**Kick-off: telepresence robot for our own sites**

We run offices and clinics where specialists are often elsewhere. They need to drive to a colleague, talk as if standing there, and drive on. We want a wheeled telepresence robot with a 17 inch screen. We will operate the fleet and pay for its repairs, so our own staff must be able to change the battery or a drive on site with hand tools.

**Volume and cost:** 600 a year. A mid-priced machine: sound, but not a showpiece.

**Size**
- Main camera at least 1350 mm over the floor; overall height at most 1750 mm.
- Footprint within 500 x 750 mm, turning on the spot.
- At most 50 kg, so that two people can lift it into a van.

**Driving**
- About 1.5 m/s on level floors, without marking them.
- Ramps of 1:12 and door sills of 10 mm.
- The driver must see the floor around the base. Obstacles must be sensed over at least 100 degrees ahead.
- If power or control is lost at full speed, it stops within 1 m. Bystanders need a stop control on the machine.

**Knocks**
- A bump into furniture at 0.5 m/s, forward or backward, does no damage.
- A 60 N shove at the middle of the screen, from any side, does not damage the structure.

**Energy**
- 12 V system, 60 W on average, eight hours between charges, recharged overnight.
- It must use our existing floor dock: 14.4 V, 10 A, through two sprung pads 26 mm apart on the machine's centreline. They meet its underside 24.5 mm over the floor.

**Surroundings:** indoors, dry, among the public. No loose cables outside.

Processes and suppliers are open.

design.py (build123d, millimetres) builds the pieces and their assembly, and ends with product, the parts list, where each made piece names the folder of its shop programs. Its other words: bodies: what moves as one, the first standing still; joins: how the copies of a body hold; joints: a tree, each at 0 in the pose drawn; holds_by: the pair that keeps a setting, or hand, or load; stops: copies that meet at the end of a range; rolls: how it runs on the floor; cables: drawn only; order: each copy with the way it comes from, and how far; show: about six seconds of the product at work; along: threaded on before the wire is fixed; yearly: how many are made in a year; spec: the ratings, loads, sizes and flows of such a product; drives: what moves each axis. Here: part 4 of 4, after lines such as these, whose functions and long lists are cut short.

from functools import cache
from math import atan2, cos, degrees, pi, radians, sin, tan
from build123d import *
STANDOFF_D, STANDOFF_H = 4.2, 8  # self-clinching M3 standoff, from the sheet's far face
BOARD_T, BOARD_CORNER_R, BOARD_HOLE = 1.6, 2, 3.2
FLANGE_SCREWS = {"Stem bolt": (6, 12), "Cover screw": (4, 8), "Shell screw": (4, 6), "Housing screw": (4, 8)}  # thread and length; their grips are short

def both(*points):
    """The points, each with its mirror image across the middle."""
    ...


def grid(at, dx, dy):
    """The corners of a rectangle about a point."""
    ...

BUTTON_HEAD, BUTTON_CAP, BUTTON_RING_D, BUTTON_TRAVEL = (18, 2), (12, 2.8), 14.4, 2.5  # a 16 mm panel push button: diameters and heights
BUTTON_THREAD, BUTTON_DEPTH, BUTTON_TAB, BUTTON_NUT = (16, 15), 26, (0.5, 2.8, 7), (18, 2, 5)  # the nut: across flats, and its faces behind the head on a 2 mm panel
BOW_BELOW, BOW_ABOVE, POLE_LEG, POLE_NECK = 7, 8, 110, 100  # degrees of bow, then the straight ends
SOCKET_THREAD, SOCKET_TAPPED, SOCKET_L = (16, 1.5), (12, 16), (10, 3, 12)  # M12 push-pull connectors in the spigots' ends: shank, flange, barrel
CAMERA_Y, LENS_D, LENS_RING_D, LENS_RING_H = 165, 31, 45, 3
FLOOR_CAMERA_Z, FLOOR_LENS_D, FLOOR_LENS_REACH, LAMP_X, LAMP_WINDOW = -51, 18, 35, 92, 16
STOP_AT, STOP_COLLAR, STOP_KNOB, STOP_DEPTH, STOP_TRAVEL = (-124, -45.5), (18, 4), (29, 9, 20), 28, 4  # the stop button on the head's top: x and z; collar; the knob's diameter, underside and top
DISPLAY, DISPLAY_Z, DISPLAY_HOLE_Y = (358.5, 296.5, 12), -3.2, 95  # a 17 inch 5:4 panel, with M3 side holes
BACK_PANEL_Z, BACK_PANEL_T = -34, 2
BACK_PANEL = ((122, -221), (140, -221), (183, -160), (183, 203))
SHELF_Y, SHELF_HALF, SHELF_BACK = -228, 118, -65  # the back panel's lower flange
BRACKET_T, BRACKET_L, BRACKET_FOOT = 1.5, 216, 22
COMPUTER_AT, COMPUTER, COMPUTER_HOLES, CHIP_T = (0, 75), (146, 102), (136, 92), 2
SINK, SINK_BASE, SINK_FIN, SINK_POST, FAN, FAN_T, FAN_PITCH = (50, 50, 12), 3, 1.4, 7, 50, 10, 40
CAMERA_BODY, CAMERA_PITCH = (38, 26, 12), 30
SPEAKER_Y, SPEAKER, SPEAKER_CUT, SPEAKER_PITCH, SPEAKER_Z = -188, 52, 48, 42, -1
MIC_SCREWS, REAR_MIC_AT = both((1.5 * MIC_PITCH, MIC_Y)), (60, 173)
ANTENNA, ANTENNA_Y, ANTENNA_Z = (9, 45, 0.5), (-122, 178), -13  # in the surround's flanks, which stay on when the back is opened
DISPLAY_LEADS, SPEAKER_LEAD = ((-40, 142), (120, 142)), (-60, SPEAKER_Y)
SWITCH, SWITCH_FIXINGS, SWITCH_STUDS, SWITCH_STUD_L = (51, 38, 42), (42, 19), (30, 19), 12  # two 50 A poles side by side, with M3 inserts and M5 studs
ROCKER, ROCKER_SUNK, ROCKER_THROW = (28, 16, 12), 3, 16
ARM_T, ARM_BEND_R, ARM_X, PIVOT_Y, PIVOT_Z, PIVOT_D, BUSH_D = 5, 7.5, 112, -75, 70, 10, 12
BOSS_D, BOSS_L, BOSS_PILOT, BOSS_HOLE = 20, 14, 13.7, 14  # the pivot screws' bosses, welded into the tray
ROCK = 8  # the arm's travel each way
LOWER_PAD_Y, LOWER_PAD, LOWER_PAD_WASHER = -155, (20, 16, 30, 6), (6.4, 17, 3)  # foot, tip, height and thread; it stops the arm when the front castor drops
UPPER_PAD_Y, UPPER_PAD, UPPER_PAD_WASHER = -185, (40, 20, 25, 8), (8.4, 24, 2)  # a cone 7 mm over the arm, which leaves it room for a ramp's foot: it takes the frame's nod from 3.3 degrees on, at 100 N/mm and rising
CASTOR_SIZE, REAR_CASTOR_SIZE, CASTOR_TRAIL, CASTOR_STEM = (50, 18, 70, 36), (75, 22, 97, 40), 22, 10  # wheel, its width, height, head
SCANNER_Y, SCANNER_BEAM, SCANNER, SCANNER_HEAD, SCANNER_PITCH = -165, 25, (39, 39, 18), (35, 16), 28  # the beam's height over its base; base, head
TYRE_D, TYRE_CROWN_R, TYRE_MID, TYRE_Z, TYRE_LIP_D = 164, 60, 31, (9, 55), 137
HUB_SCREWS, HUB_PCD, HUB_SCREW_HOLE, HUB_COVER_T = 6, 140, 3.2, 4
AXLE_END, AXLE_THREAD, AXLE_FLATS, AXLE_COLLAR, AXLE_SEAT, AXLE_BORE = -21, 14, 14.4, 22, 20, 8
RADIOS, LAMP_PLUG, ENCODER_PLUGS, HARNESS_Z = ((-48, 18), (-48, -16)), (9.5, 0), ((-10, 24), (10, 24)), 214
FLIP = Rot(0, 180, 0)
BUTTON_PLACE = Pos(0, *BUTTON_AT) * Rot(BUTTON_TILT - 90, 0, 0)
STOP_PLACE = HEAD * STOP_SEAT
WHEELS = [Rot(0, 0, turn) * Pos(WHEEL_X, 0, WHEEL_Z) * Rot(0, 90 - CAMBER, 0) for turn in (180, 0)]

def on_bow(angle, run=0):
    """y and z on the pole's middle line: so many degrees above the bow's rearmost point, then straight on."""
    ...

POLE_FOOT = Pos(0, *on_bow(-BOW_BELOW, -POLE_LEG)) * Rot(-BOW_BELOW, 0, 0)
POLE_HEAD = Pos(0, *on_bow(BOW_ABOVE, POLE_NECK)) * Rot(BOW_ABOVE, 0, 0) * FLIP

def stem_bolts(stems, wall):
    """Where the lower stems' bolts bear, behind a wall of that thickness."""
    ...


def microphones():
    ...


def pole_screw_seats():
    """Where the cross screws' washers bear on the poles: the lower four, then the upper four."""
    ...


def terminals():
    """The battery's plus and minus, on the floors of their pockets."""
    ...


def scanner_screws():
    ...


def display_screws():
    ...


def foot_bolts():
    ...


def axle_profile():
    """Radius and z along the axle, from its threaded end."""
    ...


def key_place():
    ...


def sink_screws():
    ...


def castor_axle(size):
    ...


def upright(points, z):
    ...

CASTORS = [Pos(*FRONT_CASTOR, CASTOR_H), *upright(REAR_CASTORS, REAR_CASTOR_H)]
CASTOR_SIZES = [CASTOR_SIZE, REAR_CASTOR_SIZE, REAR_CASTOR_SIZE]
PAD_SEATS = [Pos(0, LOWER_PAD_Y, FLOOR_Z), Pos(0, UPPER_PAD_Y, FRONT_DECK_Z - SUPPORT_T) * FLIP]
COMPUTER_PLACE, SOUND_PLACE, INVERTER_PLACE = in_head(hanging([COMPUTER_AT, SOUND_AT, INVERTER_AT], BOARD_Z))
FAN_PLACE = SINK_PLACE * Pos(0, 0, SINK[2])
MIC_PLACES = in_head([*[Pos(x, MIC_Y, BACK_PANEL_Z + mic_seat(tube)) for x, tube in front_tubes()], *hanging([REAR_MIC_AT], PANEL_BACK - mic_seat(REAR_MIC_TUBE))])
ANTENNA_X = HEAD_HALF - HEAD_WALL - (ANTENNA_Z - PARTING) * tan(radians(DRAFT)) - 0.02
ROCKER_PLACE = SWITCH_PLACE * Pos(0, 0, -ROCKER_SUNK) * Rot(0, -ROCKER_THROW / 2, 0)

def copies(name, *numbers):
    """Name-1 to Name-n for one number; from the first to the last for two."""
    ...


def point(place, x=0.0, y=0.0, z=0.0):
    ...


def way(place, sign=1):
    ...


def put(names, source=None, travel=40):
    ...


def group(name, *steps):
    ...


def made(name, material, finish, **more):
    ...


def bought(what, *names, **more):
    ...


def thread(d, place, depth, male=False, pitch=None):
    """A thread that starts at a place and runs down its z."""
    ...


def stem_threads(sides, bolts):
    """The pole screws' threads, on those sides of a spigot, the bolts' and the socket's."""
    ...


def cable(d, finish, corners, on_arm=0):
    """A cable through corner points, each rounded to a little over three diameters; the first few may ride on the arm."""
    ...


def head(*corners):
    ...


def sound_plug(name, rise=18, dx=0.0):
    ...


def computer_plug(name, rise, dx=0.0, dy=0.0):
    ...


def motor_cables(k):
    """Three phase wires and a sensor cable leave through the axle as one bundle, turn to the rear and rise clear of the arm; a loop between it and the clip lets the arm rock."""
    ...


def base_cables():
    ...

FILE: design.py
def head_cables():
    (lvds_x, hole_y), (lamp_x, _), (wire_x, _) = *DISPLAY_LEADS, SPEAKER_LEAD
    socket = lambda x: [(x, 124, -17.4), (x, hole_y, -17.4)]
    inverter = lambda y, rise: [point(INVERTER_PLACE, 0, y, z) for z in (rise, BOARD_T + 6)]
    lamp = lambda s: [(s * LAMP_X - LAMP_PLUG[0], y, FLOOR_CAMERA_Z) for y in (SHELF_Y + STANDOFF_H + BOARD_T + 0.5, -160)]
    radio = lambda k, dy: [point(COMPUTER_PLACE, RADIOS[k][0] - 10, RADIOS[k][1] + dy, z) for z in (15, BOARD_T + 4)]
    edge, (low, high) = BACK_PANEL[-1][0] + 2.5, ANTENNA_Y
    antenna = lambda s, y, z: [(s * (ANTENNA_X - ANTENNA[2]), y, ANTENNA_Z), (s * edge, y, ANTENNA_Z), (s * edge, y, z)]
    return [
        cable(3, "black fabric", [*head(*socket(lvds_x), (lvds_x, hole_y, -62)), *computer_plug("display", 20)]),
        # The stop button's two cores come up in the head's power lead, and part from it at the computer's plug.
        cable(2.5, "grey plastic", [point(STOP_PLACE, z=-STOP_DEPTH), *head((STOP_AT[0], 176, -45), (-116, 170, -70), (-80, 120, -76)), *computer_plug("power", 34, 3.5, 6)]),
        cable(3, "white plastic", [*head(*socket(lamp_x), (lamp_x, hole_y, -60)), *inverter(39, 18)]),
        cable(2.5, "red plastic", [*inverter(-36, 21)[::-1], *head((78, 30, -63), (70, 108, -63), (40, 130, -63)), *computer_plug("inverter", 21)]),
        cable(3.5, "black rubber", [*head((0, CAMERA_Y, BACK_PANEL_Z), (0, CAMERA_Y, -71), (-54, 140, -73)), *computer_plug("camera", 31)]),
        cable(3.5, "black rubber", [*head((0, SHELF_Y + BACK_PANEL_T + CAMERA_BODY[2], FLOOR_CAMERA_Z), (0, -6, FLOOR_CAMERA_Z), (-36, 30, -72)), *computer_plug("floor camera", 30)]),
        cable(3, "black rubber", [*head((-24, -36, -73), (-50, -36, -73), (-50, -36, -50), (-58, 0, -52), (-30, 36, -62), (-30, 104, -64)), *computer_plug("modem", 22)]),
        cable(3.5, "grey plastic", [*sound_plug("computer", 25)[::-1], *head((-80, 130, -68), (-44, 134, -68)), *computer_plug("sound", 26)]),
        cable(1.5, "red plastic", [*head((6, COMPUTER_AT[1] + FAN / 2, -62)), *computer_plug("fan", 20)]),
        *[cable(1.5, colour, [*head((-18.8, SPEAKER_Y + s, -12), (wire_x + s, SPEAKER_Y, -12), (wire_x + s, SPEAKER_Y, -46), (s - 64, -16, -46)), *sound_plug("speaker", dx=-s)])
          for s, colour in ((-1, "red plastic"), (1, "black plastic"))],
        cable(2, "white plastic", [*head(*lamp(-1), (-72, -110, -52), (-72, -20, -52)), *sound_plug("left lamp")]),
        cable(2, "white plastic", [*head(*lamp(1), (10, -116, -57), (-24, 2, -57), (-80, 2, -57)), *sound_plug("right lamp", 22)]),
        *[cable(1.5, "grey plastic", [point(MIC_PLACES[k]), *head((x, y, -45 - 2 * k), (min(x, -60) - 6, y - 14, -45 - 2 * k), (-140 + 8 * k, 146, -58)), *sound_plug(f"microphone {k}", 16)])
          for k, (x, y) in enumerate(microphones())],
        cable(1.5, "grey plastic", [point(MIC_PLACES[5]), *head((*REAR_MIC_AT, -26), (26, 138, -26), (lvds_x + 2, hole_y - 2, -26), (lvds_x + 2, hole_y - 2, -54),
                                          (-96, 132, -58)), *sound_plug("microphone 5", 16)]),
        cable(1.2, "black plastic", [*head(*antenna(1, high, -47), (92, 156, -52)), *radio(0, 5)]),
        cable(1.2, "black plastic", [*head(*antenna(1, low, -47), (178, -90, -47), (168, 10, -50), (146, 50, -57)), *radio(1, 5)]),
        cable(1.2, "black plastic", [*head(*antenna(-1, high, -41), (-150, 155, -41), (84, 155, -41), (84, 92, -57)), *radio(0, -5)]),
        cable(1.2, "black plastic", [*head(*antenna(-1, low, -47), (-178, -90, -47), (-166, -6, -46), (60, 8, -46), (60, 24, -57)), *radio(1, -5)]),
    ]


ABOVE, BELOW, FRONT, BEHIND, LEFT, RIGHT = [0, 0, 1], [0, 0, -1], [0, -1, 0], [0, 1, 0], [-1, 0, 0], [1, 0, 0]
OUTWARD = [LEFT, RIGHT]
STEEL, STRONG_STEEL = "mild steel S235", "structural steel S355"
FRAME_PAINT, WHITE, GREY, SILVER, MESH = "black paint", "#efede8 plastic", "#9c9a9b plastic", "#c2c2c4 plastic", "#8d8d8b paint"
STATOR_SIDE = ["Axle", "Key", "Stator carrier", "Stator core", "Stator winding", "Hall board", "Encoder board", "Inboard bearing inner ring", "Outboard bearing inner ring",
               "Spacer", "Axle washer", "Axle nut", "Axle bush", "Wheel bracket", "Pivot bush", "Arm grommet"]
ROTOR_SIDE = ["Hub", "Hub cover", "Magnet ring", "Encoder ring", "Tyre", "Wheel cap", "Inboard bearing outer ring", "Outboard bearing outer ring"]
CASTOR_NAMES = ["front", "left rear", "right rear"]


def castor(k):
    """The front castor's parts for 0, the rear ones' for 1 and 2."""
    return [f"Rear castor {part}-{k}" if k else f"Castor {part}-1" for part in ("head", "fork", "wheel")]


def motor_steps(n):
    """The hub motor is built and tested on the bench; a 15 mm pin in the axle's end guides the hub's bearing while the magnets pass over the stator.
    Its leads go into the axle bare end first, through nut and washer. It slides up into its fork, and an open spanner tightens the nut from below, to 60 N m."""
    wheel = WHEELS[n - 1]
    out, back = way(wheel), way(wheel, -1)
    bearing = lambda side: [f"{side} bearing {r} ring-{n}" for r in ("inner", "outer")]
    return [
        group(f"stator {n}", put(f"Stator carrier-{n}"), put([f"Stator core-{n}", f"Stator winding-{n}", f"Hall board-{n}"], back), put(f"Encoder board-{n}", back),
              put(copies("Encoder screw", 2 * n - 1, 2 * n), back)),
        group(f"hub {n}", put(f"Hub-{n}"), put(f"Tyre-{n}", out, 60), put(f"Magnet ring-{n}", back), put(bearing("Outboard"), back, 50)),
        group(f"side {n}", put(f"Hub cover-{n}"), put(bearing("Inboard"), out), put(f"Encoder ring-{n}", out)),
        group(f"motor {n}", put(f"Axle-{n}"), put(f"Key-{n}", way(wheel * key_place()), 10), put(f"@stator {n}", out, 50), put(f"@hub {n}", out, 60), put(f"@side {n}", back),
              put(copies("Hub screw", HUB_SCREWS * (n - 1) + 1, HUB_SCREWS * n), back), put(f"Spacer-{n}", back),
              *[put(f"Axle {part}-{n}", back) for part in ("washer", "nut", "bush")]),
        put(f"@motor {n}", way(wheel * Rot(0, 90, 0)), 110)]


def down_the_poles():
    """The shell's way: its collars follow the poles' bow."""
    stops = [on_bow(-BOW_BELOW, -12), *[on_bow(angle) for angle in range(-BOW_BELOW + 1, BOW_ABOVE + 1)], on_bow(BOW_ABOVE, POLE_NECK + 200)]
    return [[0, round(b[0] - a[0], 2), round(b[1] - a[1], 2)] for a, b in zip(stops, stops[1:])]


def pressed(name, count, into, first=1):
    return [[copy, into, "press"] for copy in copies(name, first, first + count - 1)]


HUB_MOTOR = "frameless brushless outer-rotor motor 134 x 22, 12 V, 0.5 N m/A, 3 N m rated, 8 N m peak, Hall sensors"
CASTOR = "ball-race castor, non-marking wheel 50 x 18, height 70, stem M10 x 15, 40 kg"
REAR_CASTOR = "ball-race castor, non-marking wheel 75 x 22, height 97, stem M10 x 15, 50 kg"
ROCKER_SWITCH = "two-pole rocker switch 80 V DC 50 A, 51 x 38 x 42, M5 studs, screwed behind a panel"
PUSH_BUTTON = "panel push button 16 mm, momentary, flush, 3 A, lit 12 V"
STOP_BUTTON = "emergency stop button 16 mm, latching, turned to release, 29 mm knob, two opening contacts 3 A, 28 deep"

product = {
    "name": "Two-pole telepresence robot",
    "yearly": 600,
    "pieces": {
        **made("Shell", "ABS V0", WHITE), **made("Top panel", "ABS V0", WHITE), **made("Scanner hood", "ABS", "#b9b6b4 plastic"), **made("Scanner window", "PC", "black plastic"),
        **made("Front bumper", "PC-ABS", GREY), **made("Rear bumper", "PC-ABS", GREY),
        **made("Pole", "aluminium 6063-T6", "#dcdcda paint"),
        **made("Surround", "PC-ABS", SILVER), **made("Rear housing", "PC-ABS", SILVER), **made("Lid", "PC-ABS", SILVER), **made("Inner panel", "PC-ABS", "black plastic"),
        **made("Brow grille", "steel DC01", MESH), **made("Speaker grille", "steel DC01", MESH), **made("Rear grille", "steel DC01", MESH),
        **made("Tyre", "TPU", "black rubber"), **made("Wheel cap", "ABS", "#aaa8a8 plastic"),
        **made("Tray", STRONG_STEEL, FRAME_PAINT), **made("Bay wall", STEEL, FRAME_PAINT), **made("Castor deck", STRONG_STEEL, FRAME_PAINT),
        **made("Pivot boss", STEEL, FRAME_PAINT, threads=[thread(8, Pos(), BOSS_L)]),
        **made("Arm", STRONG_STEEL, FRAME_PAINT), **made("Wheel bracket", STRONG_STEEL, FRAME_PAINT),
        **made("Front support", STRONG_STEEL, FRAME_PAINT), **made("Rear support", STRONG_STEEL, FRAME_PAINT), **made("Scanner stand", STEEL, FRAME_PAINT),
        **made("Switch stand", STEEL, FRAME_PAINT),
        **made("Battery cover", "galvanised steel DX51D", "zinc steel"), **made("Foam pad", "foam", "dark grey foam"),
        **made("Front cushion", "TPU", "dark grey rubber"), **made("Rear cushion", "TPU", "dark grey rubber"),
        **made("Contact block", "PC-ABS V0", "black plastic"), **made("Contact", "phosphor bronze", "gold"),
        **made("Lower stem", "aluminium 6061-T6", "aluminium", threads=stem_threads((-1, 1), stem_bolts([Pos()], 0))),
        **made("Head stem", "aluminium 6061-T6", "aluminium", threads=stem_threads((1,), foot_bolts())),
        **made("Axle", "alloy steel 42CrMo4", "blackened steel", threads=[thread(AXLE_THREAD, Pos(0, 0, AXLE_END) * FLIP, axle_profile()[2][1] - AXLE_END, True, 1.5)]),
        **made("Spacer", "free-cutting steel 11SMnPb30", "blackened steel"), **made("Stator carrier", "aluminium 6061-T6", "aluminium"),
        **made("Hub", "aluminium 6061-T6", "black paint"), **made("Hub cover", "aluminium 6061-T6", "black paint"),
        **made("Back panel", "aluminium 5052-H32", "aluminium"), **made("Display bracket", "aluminium 5052-H32", "aluminium"),
        **made("Heat sink", "aluminium 6063-T6", "aluminium"), **made("Speaker box", "ABS", "black plastic"),
        **made("Front microphone mount", "TPE", "black rubber"), **made("Rear microphone mount", "TPE", "black rubber"), **made("Lens hood", "TPE", "#8d8d8b rubber"),
        **made("Base board", "FR4", "green"), **made("Sound board", "FR4", "green"), **made("Lamp board", "FR4", "green"), **made("Encoder board", "FR4", "green"),
        **bought("17 inch LCD panel 1280 x 1024, LVDS, logic 5 V 4 W, backlight 14 W", "Display", finish="#151a18 plastic", material="glass", grams=1900,
                 threads=[thread(3, Pos(0, 0, -DISPLAY_Z) * p * Pos(0, 0, -BRACKET_T), 6) for p in display_screws()]),
        **{name: {"bought": f"USB HD camera module with {lens} lens, 5 V 1 W", "finish": "black plastic", "material": "ABS", "grams": grams,
                  "threads": [thread(3, p, CAMERA_BODY[2]) for p in upright(both((CAMERA_PITCH / 2, 0)), CAMERA_BODY[2])]}
           for name, lens, grams in (("Camera", "105 degree", 45), ("Floor camera", "140 degree", 30))},
        **bought("laser scanner 39 x 39 x 34, beam 25 over its base, 12 m, serial, 5 V 1 W", "Scanner", finish="black plastic", material="PC", grams=45,
                 threads=[thread(3, Pos(x, y - SCANNER_Y, 0) * FLIP, 8) for x, y in scanner_screws()]),
        **bought("valve-regulated lead-acid battery 12 V 55 Ah, 229 x 140 x 203, sunk M6 terminals", "Battery", finish="dark grey plastic", material="ABS", grams=17000, threads=[thread(6, t, 12) for t in terminals()]),
        **bought("covered fuse holder 66 x 26 x 22, M5 studs 30 apart, with MIDI fuse 32 V 40 A", "Fuse holder", finish="black plastic", material="PA6-GF30", grams=50),
        **bought(ROCKER_SWITCH, "Service switch", finish="black plastic", material="PA6-GF30", grams=126,
                 threads=[*[thread(3, p, 6) for p in upright(grid((0, 0), *SWITCH_FIXINGS), 0)], *[thread(5, p, SWITCH_STUD_L, True) for p in upright(grid((0, 0), *SWITCH_STUDS), -SWITCH[2])]]),
        **bought(ROCKER_SWITCH, "Switch rocker", finish="red plastic", material="PA6-GF30", grams=5),
        **bought(PUSH_BUTTON, "Release button", finish="stainless steel", material="stainless steel 304", grams=13.7, threads=[thread(BUTTON_THREAD[0], Pos(), BUTTON_THREAD[1], True, 1)]),
        **bought(PUSH_BUTTON, "Button cap", finish="green plastic", material="PC", grams=0.4),
        **bought(PUSH_BUTTON, "Button nut", finish="nickel", material="nickel brass", grams=2.4, threads=[thread(BUTTON_THREAD[0], Pos(0, 0, -BUTTON_NUT[1]), BUTTON_NUT[2] - BUTTON_NUT[1], pitch=1)]),
        **bought(STOP_BUTTON, "Stop button", finish="yellow plastic", material="PA6-GF30", grams=10, threads=[thread(BUTTON_THREAD[0], Pos(), BUTTON_THREAD[1], True, 1)]),
        **bought(STOP_BUTTON, "Stop knob", finish="red plastic", material="PA6-GF30", grams=7),
        **bought(STOP_BUTTON, "Stop nut", finish="nickel", material="nickel brass", grams=2.4, threads=[thread(BUTTON_THREAD[0], Pos(0, 0, -BUTTON_NUT[1]), BUTTON_NUT[2] - BUTTON_NUT[1], pitch=1)]),
        **bought(HUB_MOTOR, "Stator core", finish="steel", material="electrical steel", grams=640),
        **bought(HUB_MOTOR, "Stator winding", finish="copper", material="copper", grams=330),
        **bought(HUB_MOTOR, "Hall board", finish="green", material="FR4", grams=3),
        **bought(HUB_MOTOR, "Magnet ring", finish="nickel", material="neodymium magnets on a steel ring", grams=415),
        **bought("multipole ring magnet 56 x 46 x 2, 80 poles", "Encoder ring", finish="black ferrite", material="bonded ferrite", grams=6),
        **bought("BEARING 6003", "Inboard bearing inner ring", "Inboard bearing outer ring"), **bought("BEARING 6002", "Outboard bearing inner ring", "Outboard bearing outer ring"),
        **bought("parallel key DIN 6885 A 4 x 4 x 9", "Key", finish="steel", material="steel C45", grams=1),
        **bought(CASTOR, "Castor head", material="zinc steel", finish="zinc steel", grams=37, threads=[thread(CASTOR_STEM, FLIP, 15, True)]),
        **bought(CASTOR, "Castor fork", material="zinc steel", finish="zinc steel", grams=57), **bought(CASTOR, "Castor wheel", material="rubber", finish="dark grey rubber", grams=32),
        **bought(REAR_CASTOR, "Rear castor head", material="zinc steel", finish="zinc steel", grams=45, threads=[thread(CASTOR_STEM, FLIP, 15, True)]),
        **bought(REAR_CASTOR, "Rear castor fork", material="zinc steel", finish="zinc steel", grams=75),
        **bought(REAR_CASTOR, "Rear castor wheel", material="rubber", finish="dark grey rubber", grams=70),
        **bought("M12 push-pull panel socket, IEC 61076-2-010, 4 poles, 12 A, M16 x 1.5 shank, with lead", "Pole socket", material="brass", finish="nickel", grams=18,
                 threads=[thread(SOCKET_THREAD[0], Pos(), SOCKET_L[0], True, SOCKET_THREAD[1])]),
        **bought("M12 push-pull plug, IEC 61076-2-010, 4 poles, 12 A, moulded on the pole's spiral cord", "Pole plug", material="TPU", finish="black plastic", grams=16),
        **bought("shoulder screw 10 x 10, M8, ISO 7379, 12.9", "Pivot screw", material="alloy steel 12.9", finish="blackened steel", grams=20, threads=[thread(8, Pos(0, 0, -2.8), 10.2, True)]),
        **bought("flanged plain bush 10 x 12 x 7, flange 18, plastic", "Pivot bush", material="filled pa6 with solid lubricant", finish="dark grey plastic", grams=0.6),
        **{name: {"bought": f"conical rubber buffer {d} x {h}, 55 Shore A, M{screw} tapped insert", "material": "rubber", "finish": "black rubber", "grams": grams, "threads": [thread(screw, FLIP, 8)]}
           for name, (d, _, h, screw), grams in (("Upper pad", UPPER_PAD, 30), ("Lower pad", LOWER_PAD, 12))},
        **{name: {"bought": what, "material": "rubber", "finish": "black rubber", "grams": 0.5}
           for name, what in (("Cover grommet", "slit rubber grommet 8 x 12 x 1.5, flange 15"), ("Deck grommet", "slit oval rubber grommet for a hole 28 x 12 x 4"),
                              ("Panel grommet", "slit oval rubber grommet for a hole 44 x 12 x 2"), ("Speaker grommet", "rubber grommet 4 x 6 x 2, flange 9"),
                              ("Peg bush", "flanged rubber bush 6 x 10 x 9"), ("Stem bush", "slit rubber cable bush 6 x 14 x 12"), ("Axle bush", "slit rubber cable bush 6 x 8 x 8"))},
        **bought("rubber grommet 22 x 26 x 5, flange 29", "Arm grommet", material="rubber", finish="black rubber", grams=2),
        **bought("nylon P-clip 6 mm, 10 wide, M4", "Cable clip", material="PA6", finish="black plastic", grams=0.7),
        **bought("ring terminal M6, 6 mm2", "Battery terminal", material="copper", finish="tin", grams=3), **bought("ring terminal M4, 90 degrees, 2.5 mm2", "Contact terminal", material="copper", finish="tin", grams=1),
        **bought("ring terminal M5, 2.5 to 6 mm2", "Switch terminal", material="copper", finish="tin", grams=1.4),
        **bought("3.5 inch single-board computer, 1.3 GHz, two dual-band radios, wide input, 12 V 20 W", "Computer", finish="green", material="FR4", grams=230,
                 threads=[thread(3, p, 6.6) for p in upright(sink_screws(), BOARD_T + CHIP_T)]),
        **bought("backlight inverter module, wide input, 12 V 14 W", "Inverter", finish="green", material="FR4", grams=35),
        **bought("axial fan with brushless motor, 50 x 50 x 10, 12 V 1 W, 5000 rpm, 18 m3/h", "Fan frame", "Fan rotor", finish="black plastic", material="PBT-GF30", grams=12),
        **bought("2 inch full-range speaker, square flange, 4 ohm, 5 W", "Speaker", finish="black paint", material="zinc steel", grams=115),
        **bought("omnidirectional electret microphone, 9.7 mm, 2 V 0.5 mA", "Microphone", finish="aluminium", material="aluminium", grams=0.6),
        **bought("self-adhesive printed Wi-Fi antenna 45 x 9", "Antenna", finish="black plastic", material="FR4", grams=1),
        **bought("USB 4G modem, 5 V 2.5 W", "Modem", finish="white plastic", material="ABS", grams=25),
        **{name: {"bought": f"button head screw with serrated locking flange M{d} x {length}, ISO 7380-2, class 10.9", "material": "alloy steel 10.9", "finish": "zinc steel",
                  "threads": [thread(d, Pos(), length, True)]} for name, (d, length) in FLANGE_SCREWS.items()},
        **bought("compression limiter, knurled brass sleeve for M4, 4.5 x 6 x 2.4", "Shell sleeve", "Housing sleeve", material="brass", finish="brass", grams=0.25),
        # Every other machine screw that has no locking washer has a nylon locking patch
        **bought("ISO7380 M3x6", "Encoder screw", "Base board screw", "Scanner screw", "Display screw", "Bracket screw", "Lamp screw", "Board screw", "Inner panel screw", "Switch screw"),
        **bought("ISO7380 M3x8", "Camera screw", "Mount screw"), **bought("ISO7380 M3x10", "Hub screw"), **bought("ISO7380 M3x30", "Fan screw"),
        **bought("ISO7380 M4x6", "Holder screw"),
        **bought("ISO7380 M4x10", "Block screw"), **bought("ISO7380 M4x8", "Stand screw", "Box screw", "Clip screw"),
        **bought("ISO7380 M5x8", "Support screw"), **bought("ISO7380 M5x12", "Pole screw"),
        **bought("ISO7380 M6x10", "Terminal screw"), **bought("ISO7380 M6x12", "Pad screw"), **bought("ISO7380 M8x12", "Upper pad screw"),
        **bought("TAPPING 2.9x9.5", "Speaker screw", "Lid screw"), **bought("TAPPING 2.9x13", "Hood screw", "Surround screw"),
        **bought("CLINCH M3", "Mount nut", "Bracket nut"), **bought("CLINCH M5", "Tray nut"),
        **bought("CLINCH M4", "Block nut", "Clip nut", "Cover nut", "Front support nut", "Rear support nut", "Panel nut"),
        **bought("STANDOFF M3x8", "Base standoff", "Head standoff", "Lamp standoff"), **bought("STANDOFF M3x30", "Long standoff"), **bought("STUD M4x15", "Contact stud"),
        **bought("ISO4032 M4", "Contact nut"), **bought("ISO10511 M4", "Terminal nut"), **bought("ISO7040 M5", "Stud nut"),
        **bought("ISO4032 M14x1.5", "Axle nut"), **bought("ISO7089 M4", "Clip washer"), **bought("ISO7089 M10", "Thrust washer"),
        **bought("serrated flange nut M10, class 8, DIN 6923", "Castor nut", material="steel, class 8", finish="zinc steel", grams=13, threads=[thread(CASTOR_STEM, FLIP, 10)]),
        **{name: {"bought": what, "material": "zinc steel", "finish": "zinc steel", "grams": grams}
           for name, what, grams in (("Axle washer", "wedge-lock washer pair M14, 15.2 x 23 x 3.4", 5.6), ("Pole washer", "wedge-lock washer pair M5, 5.4 x 9 x 1.8", 0.5),
                                     ("Pad washer", "thick washer M6, DIN 7349, 6.4 x 17 x 3", 4.6),
                                     ("Upper pad washer", "large or penny washer ISO7093 M8, 24 x 2, zinc steel", 6.2), ("Terminal washer", "spring lock washer M6, DIN 127 B, 6.1 x 11.8 x 1.6", 0.9))},
    },
    "bodies": {
        "frame": ["Tray-1"],
        "arm": ["Arm-1", "Castor head-1", "Castor nut-1", *copies("Encoder screw", 4), *[copy for name in STATOR_SIDE for copy in copies(name, 2)]],
        **{f"{side} wheel": [*[f"{name}-{n}" for name in ROTOR_SIDE], *copies("Hub screw", HUB_SCREWS * (n - 1) + 1, HUB_SCREWS * n)] for n, side in ((1, "left"), (2, "right"))},
        **{f"{name} {part}": [copy] for k, name in enumerate(CASTOR_NAMES) for part, copy in zip(("fork", "wheel"), castor(k)[1:])},
        "fan rotor": ["Fan rotor-1"], "switch rocker": ["Switch rocker-1"], "button cap": ["Button cap-1"], "stop knob": ["Stop knob-1"],
    },
    "joins": [
        ["Bay wall-1", "Tray-1", "weld"], ["Castor deck-1", "Tray-1", "weld"],  # MIG fillets, as all welds
        *[[f"{piece}-{n}", onto, "weld"] for piece, onto in (("Pivot boss", "Tray-1"), ("Wheel bracket", "Arm-1")) for n in (1, 2)],
        *pressed("Tray nut", 8, "Tray-1"), *pressed("Block nut", 2, "Castor deck-1"), *pressed("Pivot bush", 2, "Arm-1"),
        *pressed("Clip nut", 2, "Tray-1"), *pressed("Cover nut", 6, "Battery cover-1"), *pressed("Base standoff", 8, "Battery cover-1"),
        *pressed("Front support nut", 4, "Front support-1"), *pressed("Rear support nut", 4, "Rear support-1"),
        *[join for name, count in (("Head standoff", 10), ("Long standoff", 4), ("Lamp standoff", 4), ("Mount nut", 4), ("Panel nut", 6)) for join in pressed(name, count, "Back panel-1")],
        *[[f"Bracket nut-{k}", f"Display bracket-{2 - k % 2}", "press"] for k in range(1, 5)],
        *pressed("Microphone", 5, "Front microphone mount-1"), ["Microphone-6", "Rear microphone mount-1", "press"], ["Lens hood-1", "Floor camera-1", "press"],
        *[[plug, socket, "snap"] for plug, socket in zip(copies("Pole plug", 4), copies("Pole socket", 4))],
        # The bearings' outer rings and the stator carriers also take retaining compound
        *[[f"{a}-{n}", f"{b}-{n}", how] for n in (1, 2) for a, b, how in (
            ("Contact stud", "Contact", "press"), ("Axle bush", "Axle", "press"), ("Stator carrier", "Axle", "press"), ("Key", "Axle", "press"), ("Stator core", "Stator carrier", "glue"), ("Magnet ring", "Hub", "glue"),
            ("Tyre", "Hub", "glue"), ("Wheel cap", "Hub", "snap"), ("Encoder ring", "Hub cover", "glue"), ("Inboard bearing outer ring", "Hub cover", "press"),
            ("Outboard bearing outer ring", "Hub", "press"))],
        ["Foam pad-1", "Tray-1", "glue"], ["Foam pad-2", "Tray-1", "glue"], ["Foam pad-3", "Battery cover-1", "glue"],
        ["Front cushion-1", "Front support-1", "glue"], ["Rear cushion-1", "Rear support-1", "glue"],
        ["Front bumper-1", "Front cushion-1", "glue"], ["Rear bumper-1", "Rear cushion-1", "glue"],  # polyurethane adhesive
        *[[f"{name} grommet-{n}", sheet, "snap"] for name, sheet in (("Cover", "Battery cover-1"), ("Panel", "Back panel-1"), ("Arm", "Arm-1")) for n in (1, 2)],
        ["Deck grommet-1", "Castor deck-1", "snap"], ["Speaker grommet-1", "Back panel-1", "snap"],
        *[[bush, into, "press"] for bush, into in zip(copies("Stem bush", 4), [*copies("Lower stem", 2), *copies("Head stem", 2)])],
        *pressed("Shell sleeve", 4, "Shell-1"), *pressed("Housing sleeve", 4, "Rear housing-1"),
        *pressed("Peg bush", 4, "Shell-1"), *pressed("Peg bush", 4, "Top panel-1"),  # the pegs only stick in the rubber, and pull out by hand
        ["Scanner window-1", "Scanner hood-1", "glue"], ["Brow grille-1", "Surround-1", "glue"], ["Speaker grille-1", "Surround-1", "glue"], ["Rear grille-1", "Rear housing-1", "glue"],
        *[[copy, "Surround-1", "glue"] for copy in copies("Antenna", 4)],
        ["Modem-1", "Inner panel-1", "glue"],  # on hook-and-loop tape
    ],
    "joints": [
        {"name": "arm pivot", "type": "hinge", "on": "frame", "moves": "arm", "at": [0, PIVOT_Y, PIVOT_Z], "axis": [1, 0, 0], "range": [-ROCK, ROCK], "holds_by": "load"},  # the floor sets it
        *[{"name": f"{side} drive", "type": "hinge", "on": "arm", "moves": f"{side} wheel", "at": point(wheel, z=TYRE_MID), "axis": way(wheel, sign)}
          for side, wheel, sign in zip(("left", "right"), WHEELS, (-1, 1))],
        *[joint for name, place, size in zip(CASTOR_NAMES, CASTORS, CASTOR_SIZES) for joint in (
            {"name": f"{name} swivel", "type": "hinge", "on": "arm" if name == "front" else "frame", "moves": f"{name} fork", "at": point(place), "axis": [0, 0, 1]},
            {"name": f"{name} roll", "type": "hinge", "on": f"{name} fork", "moves": f"{name} wheel", "at": point(place * castor_axle(size)), "axis": [1, 0, 0]})],
        {"name": "fan", "type": "hinge", "on": "frame", "moves": "fan rotor", "at": point(FAN_PLACE, z=FAN_T / 2), "axis": way(FAN_PLACE)},
        {"name": "service switch", "type": "hinge", "on": "frame", "moves": "switch rocker", "at": point(ROCKER_PLACE), "axis": [0, 1, 0], "range": [0, ROCKER_THROW]},
        {"name": "release", "type": "slide", "on": "frame", "moves": "button cap", "at": point(BUTTON_PLACE, z=BUTTON_HEAD[1]), "axis": way(BUTTON_PLACE, -1), "range": [0, BUTTON_TRAVEL]},
        {"name": "stop", "type": "slide", "on": "frame", "moves": "stop knob", "at": point(STOP_PLACE, z=STOP_KNOB[2]), "axis": way(STOP_PLACE, -1), "range": [0, STOP_TRAVEL]},
    ],
    "stops": [{"joint": "arm pivot", "at": -ROCK, "between": ["Arm-1", "Upper pad-1"]}, {"joint": "arm pivot", "at": ROCK, "between": ["Arm-1", "Lower pad-1"]}],
    # direct drive: 1.5 m/s on the 164 mm tyre is 175 rpm, or 1050 degrees a second
    "drives": [*[{"joint": f"{side} drive", "by": [f"Stator core-{n}", f"Magnet ring-{n}"], "rated": 3, "peak": 8, "speed": 1050, "brake": False} for n, side in ((1, "left"), (2, "right"))],
               {"joint": "fan", "by": ["Fan frame-1", "Fan rotor-1"], "rated": 0.001, "peak": 0.002, "speed": 30000, "brake": False}],  # 5000 rpm
    "rolls": {"along": FRONT, "wheels": [["left drive", "Tyre-1"], ["right drive", "Tyre-2"], *[[f"{name} roll", castor(k)[2]] for k, name in enumerate(CASTOR_NAMES)]]},

    # Rails and what they feed:
    #   12 V, 40 A: battery, fuse, first pole of the service switch, base board. The board's screws bond the frame to minus, so that a chafed lead blows the fuse.
    #   14.4 V, 10 A from the dock, which sinks to 13.6 V on a full battery: the contacts, the switch's second pole, two transistors back to back, a shunt and a 15 A fuse.
    #     They pass current inward only, and only on command, so the contacts are dead off the dock. All 12 V loads bear it.
    #   12 V, 6 A rated and 16 A peak to each hub motor, from its three-phase bridge on the base board, by three wires through the axle. Two phases are measured, both ways.
    #   5 V, 0.5 A from the base board: controller, gyro and accelerometer; the Hall and encoder boards, by the sensor cable through the axle; the scanner, by its own fuse and cable.
    #     Under 10.9 V a comparator cuts this rail, and with it the head and the bridges. The dock wakes it; so does the start pulse of the service switch, from 11.1 V on.
    #   12 V, 5 A through a 7.5 A fuse and a switch, and up the left pole to the computer, which feeds fan, inverter and sound board; data goes up the right pole.
    #   5 V, 2.5 A from the computer: display logic, both cameras and the modem. The sound board drives speaker and lamps, and biases the six microphones.
    #   Speed: the controller brakes to 0.5 m/s from 1.5 m before anything that the scanner sees in the robot's path, and never reverses faster.
    #   Stop button on the head: its two contacts, in series, open a loop through the left cord's two spare cores, which feeds the relays' coils and the bridges' drivers.
    #     Once it is turned out again, the controller waits for a new command.
    #   Stopping: the service switch on top of the tail and the head's button are the stop controls. Either, a reset, a flat battery or 50 ms without the controller's pulse turns the bridges off
    #     and drops a relay at each motor, which loads the winding with three resistors: 4.7 N m a wheel at most, and 0.8 m from full speed. A second relay follows
    #     within 2 s and shorts the winding, so that the resistors rest and the robot creeps at under 0.1 m/s on a 1:12 ramp. There is no friction brake.
    #   Wheeling by hand: the lit button in the tail, on its own lead, lifts all four relays for 3 minutes, on a flat battery too. Both stop controls override it.
    # A cable of several cores is drawn as one, and without its plugs; the speaker's grommet is sealed with silicone round its two wires
    "cables": [*base_cables(), *motor_cables(0), *motor_cables(1), *head_cables()],
    "order": [
        put("Tray-1"), put("Bay wall-1", ABOVE, 130), put("Castor deck-1", ABOVE, 130), *[put(f"Pivot boss-{n}", OUTWARD[2 - n]) for n in (1, 2)],
        put(copies("Tray nut", 8), BELOW, 10), put(copies("Block nut", 2), ABOVE, 10), *[put(f"Clip nut-{n}", OUTWARD[2 - n]) for n in (1, 2)],
        put("Deck grommet-1", ABOVE), put(castor(1), BELOW), put(castor(2), BELOW), put(copies("Castor nut", 2, 3), ABOVE),
        *[group(f"contact {n}", put(f"Contact-{n}"), put(f"Contact stud-{n}", BELOW, 15)) for n in (1, 2)],
        group("charging block", put("Contact block-1"), put("@contact 1", BELOW), put("@contact 2", BELOW),
              *[put(copies(name, 2), ABOVE, 75) for name in ("Contact nut", "Contact terminal", "Terminal nut")]),
        put("@charging block", BELOW, 80), put(copies("Block screw", 2), BELOW, 80), put("Lower pad-1", ABOVE), put("Pad washer-1", BELOW), put("Pad screw-1", BELOW),
        *[group(f"stem {n}", put(f"Lower stem-{n}"), put(f"Pole socket-{n}", way(POLE_FOOT)), put(f"Stem bush-{n}", way(POLE_FOOT, -1))) for n in (1, 2)],
        *[step for n in (1, 2) for step in (put(f"@stem {n}", OUTWARD[n - 1]), put(copies("Stem bolt", 4 * n - 3, 4 * n), OUTWARD[2 - n]))],
        group("rocker", put("Arm-1"), *[put(f"Wheel bracket-{n}", OUTWARD[n - 1]) for n in (1, 2)], *[put([f"Pivot bush-{n}", f"Arm grommet-{n}"], OUTWARD[2 - n]) for n in (1, 2)],
              put(castor(0), BELOW), put("Castor nut-1", ABOVE)),
        put("@rocker", FRONT, 220), put(copies("Thrust washer", 2), BELOW, 60),
        *[put(f"Pivot screw-{n}", OUTWARD[n - 1]) for n in (1, 2)], *motor_steps(1), *motor_steps(2),
        *[put(f"{name}-{n}", OUTWARD[n - 1], 12) for n in (1, 2) for name in ("Cable clip", "Clip washer", "Clip screw")], put("Foam pad-1", RIGHT), put("Foam pad-2", LEFT),
        group("battery", put("Battery-1"), *[put(copies(name, 2), RIGHT) for name in ("Battery terminal", "Terminal washer", "Terminal screw")]), put("@battery", ABOVE, 200),
        group("front deck", put("Front support-1"), put(copies("Front support nut", 4), BELOW, 10), put("Upper pad-1", BELOW), put("Upper pad washer-1", ABOVE),
              put("Upper pad screw-1", ABOVE), put("Front cushion-1", FRONT, 200), put("Front bumper-1", ABOVE, 100)),
        group("rear deck", put("Rear support-1"), put(copies("Rear support nut", 4), BELOW, 10), put("Rear cushion-1", BEHIND, 140), put("Rear bumper-1", ABOVE, 100)),
        put("@front deck", ABOVE, 200), put("@rear deck", ABOVE, 240), put(copies("Support screw", 8), ABOVE),
        group("cover", put("Battery cover-1"), put(copies("Cover nut", 6), BELOW, 10), put(copies("Base standoff", 8), BELOW, 10), put("Foam pad-3", BELOW),
              put(["Base board-1", "Fuse holder-1"], ABOVE), put([*copies("Base board screw", 8), *copies("Holder screw", 2)], ABOVE)),
        put("@cover", ABOVE, 130), put(copies("Cover screw", 4), ABOVE), put(copies("Cover grommet", 2), RIGHT, 26),
        group("scanner", put("Scanner stand-1"), put("Scanner-1", ABOVE), put(copies("Scanner screw", 2), BELOW)),
        # The switch takes its four lugs while it lies on its back beside the rear deck's window; the charging lead has a loop for that.
        group("switch", put(["Service switch-1", "Switch rocker-1"]), put(copies("Switch terminal", 4), BELOW), put(copies("Stud nut", 4), BELOW),
              put("Switch stand-1", ABOVE, 100), put(copies("Switch screw", 4), ABOVE)),
        put("@scanner", ABOVE, 100), put("@switch", ABOVE, 100), put(copies("Stand screw", 4), ABOVE),
        # The base board's plugs are made now, in the open. Each pole's cord is dropped through it on the bench, and plugged to the stem before the pole goes down.
        put(copies("Pole plug", 2), way(POLE_FOOT)), put(copies("Pole", 2), way(POLE_FOOT), 130), *[put(copies(name, 4), way(pole_screw_seats()[0])) for name in ("Pole washer", "Pole screw")],
        # The release button's lead is plugged while the shell is still 150 mm up.
        group("shell", put("Shell-1"), put([*copies("Shell sleeve", 4), *copies("Peg bush", 4)], BELOW), put(["Release button-1", "Button cap-1"], way(BUTTON_PLACE)), put("Button nut-1", way(BUTTON_PLACE, -1))),
        {"put": ["@shell"], "path": down_the_poles()}, put(copies("Shell screw", 4), ABOVE, 70),
        group("hood", put("Scanner hood-1"), put("Scanner window-1", BELOW)),
        group("top", put("Top panel-1"), put("@hood", ABOVE), put(copies("Hood screw", 2), BELOW)), {"put": ["@top"], "path": [[0, 0, 50], [0, -450, 0]]},
        *[group(f"bracket {n}", put(f"Display bracket-{n}"), put([f"Bracket nut-{n}", f"Bracket nut-{n + 2}"], FRONT, 10)) for n in (1, 2)],
        group("screen", put("Display-1"), *[step for n in (1, 2) for step in (put(f"@bracket {n}", OUTWARD[n - 1]), put([f"Display screw-{n}", f"Display screw-{n + 2}"], OUTWARD[n - 1]))]),
        group("speaker", put("Speaker box-1"), put("Speaker-1", FRONT), put(copies("Speaker screw", 4), FRONT)),
        group("front", put("Surround-1"), put(["Antenna-1", "Antenna-3"], RIGHT, 15), put(["Antenna-2", "Antenna-4"], LEFT, 15)),
        group("back", put("Rear housing-1"), put(copies("Housing sleeve", 4), FRONT), put("Rear grille-1", BEHIND, 70),
              put(["Stop button-1", "Stop knob-1"], way(STOP_PLACE)), put("Stop nut-1", way(STOP_PLACE, -1))),
        group("head", put("Back panel-1"),
              put([*copies("Head standoff", 10), *copies("Long standoff", 4), *copies("Mount nut", 3, 4), *copies("Panel nut", 4)], FRONT),
              put([*copies("Mount nut", 2), *copies("Panel nut", 5, 6)], BEHIND), put(copies("Lamp standoff", 4), BELOW), put([*copies("Panel grommet", 2), "Speaker grommet-1"], FRONT),
              put(copies("Head stem", 2), BEHIND, 70), put(copies("Stem bolt", 9, 16), FRONT), put(copies("Pole socket", 3, 4), way(POLE_HEAD)), put(copies("Stem bush", 3, 4), way(POLE_HEAD, -1), 15),
              put([*copies("Lamp board", 2), "Floor camera-1"], ABOVE), put(copies("Lamp screw", 4), ABOVE, 15), put(copies("Camera screw", 3, 4), BELOW),
              put(["Camera-1", "Front microphone mount-1", "@speaker"], FRONT), put([*copies("Mount screw", 2), *copies("Box screw", 2), *copies("Microphone", 5)], FRONT),
              put("@screen", FRONT), put([*copies("Camera screw", 2), *copies("Bracket screw", 4), "Rear microphone mount-1"], BEHIND), put([*copies("Mount screw", 3, 4), "Microphone-6"], BEHIND),
              put(["Computer-1", "Sound board-1", "Inverter-1"], BEHIND), put(copies("Board screw", 10), BEHIND),
              put("Heat sink-1", BEHIND), put(["Fan frame-1", "Fan rotor-1"], BEHIND), put(copies("Fan screw", 4), BEHIND),  # on thermal paste
              put("@front", FRONT, 60), put(copies("Surround screw", 4), BEHIND), put(["Brow grille-1", "Speaker grille-1"], FRONT),  # the antennas' leads are plugged with the back open
              put("Inner panel-1", BEHIND), put([*copies("Inner panel screw", 4), "Modem-1"], BEHIND),
              # The stop button's lead is plugged while the rear housing is still 80 mm back.
              put("@back", BEHIND, 110), put(copies("Housing screw", 4), BEHIND, 70), put("Lid-1", BEHIND), put(copies("Lid screw", 2), BEHIND),
              put("Lens hood-1", BELOW), put(copies("Pole plug", 3, 4), way(POLE_HEAD))),
        # The cords' upper plugs are drawn out of the poles and pushed onto the head while it hangs above them; as it comes down, the spirals take the slack in.
        # For service the shell slides up the poles; with the lens hood pulled off, the rear housing tips back, its stop button is unplugged, and it slides down them.
        put("@head", way(POLE_HEAD, -1), 170), *[put(copies(name, 5, 8), way(pole_screw_seats()[4])) for name in ("Pole washer", "Pole screw")],
        *[put(f"Wheel cap-{n}", way(WHEELS[n - 1])) for n in (1, 2)],
    ],
    "show": [
        {"light": True, "seconds": 0.6},
        {"move": {"roll": 700}, "seconds": 2.6},
        {"move": {"roll": 620, "front swivel": 180, "left rear swivel": -180, "right rear swivel": 180}, "seconds": 1},
        {"move": {"roll": 100}, "seconds": 2},
    ],
    # The loads: a shove at the head that would tip it over, the nod that it gives on the upper pad, and a bump at 0.5 m/s, on the skin and on the support behind its cushion.
    "spec": {"size": [None, None, 1600], "grams": 41000, "volts": 12, "watts": 60, "run_hours": 8,
             "loads": [*[{"on": "Back panel-1", "newtons": 60, "way": side} for side in (RIGHT, BEHIND, FRONT)],
                       {"on": "Front support-1", "newtons": 500, "way": ABOVE, "at": point(PAD_SEATS[1], x=UPPER_PAD[0] / 4)},
                       *[{"on": f"{end} support-1", "newtons": 850, "way": side} for end, side in (("Front", BEHIND), ("Rear", FRONT))],
                       {"on": "Front bumper-1", "newtons": 850, "way": BEHIND, "at": [0, -312, 78]}, {"on": "Rear bumper-1", "newtons": 850, "way": FRONT, "at": [0, 316, 100]}]},
}
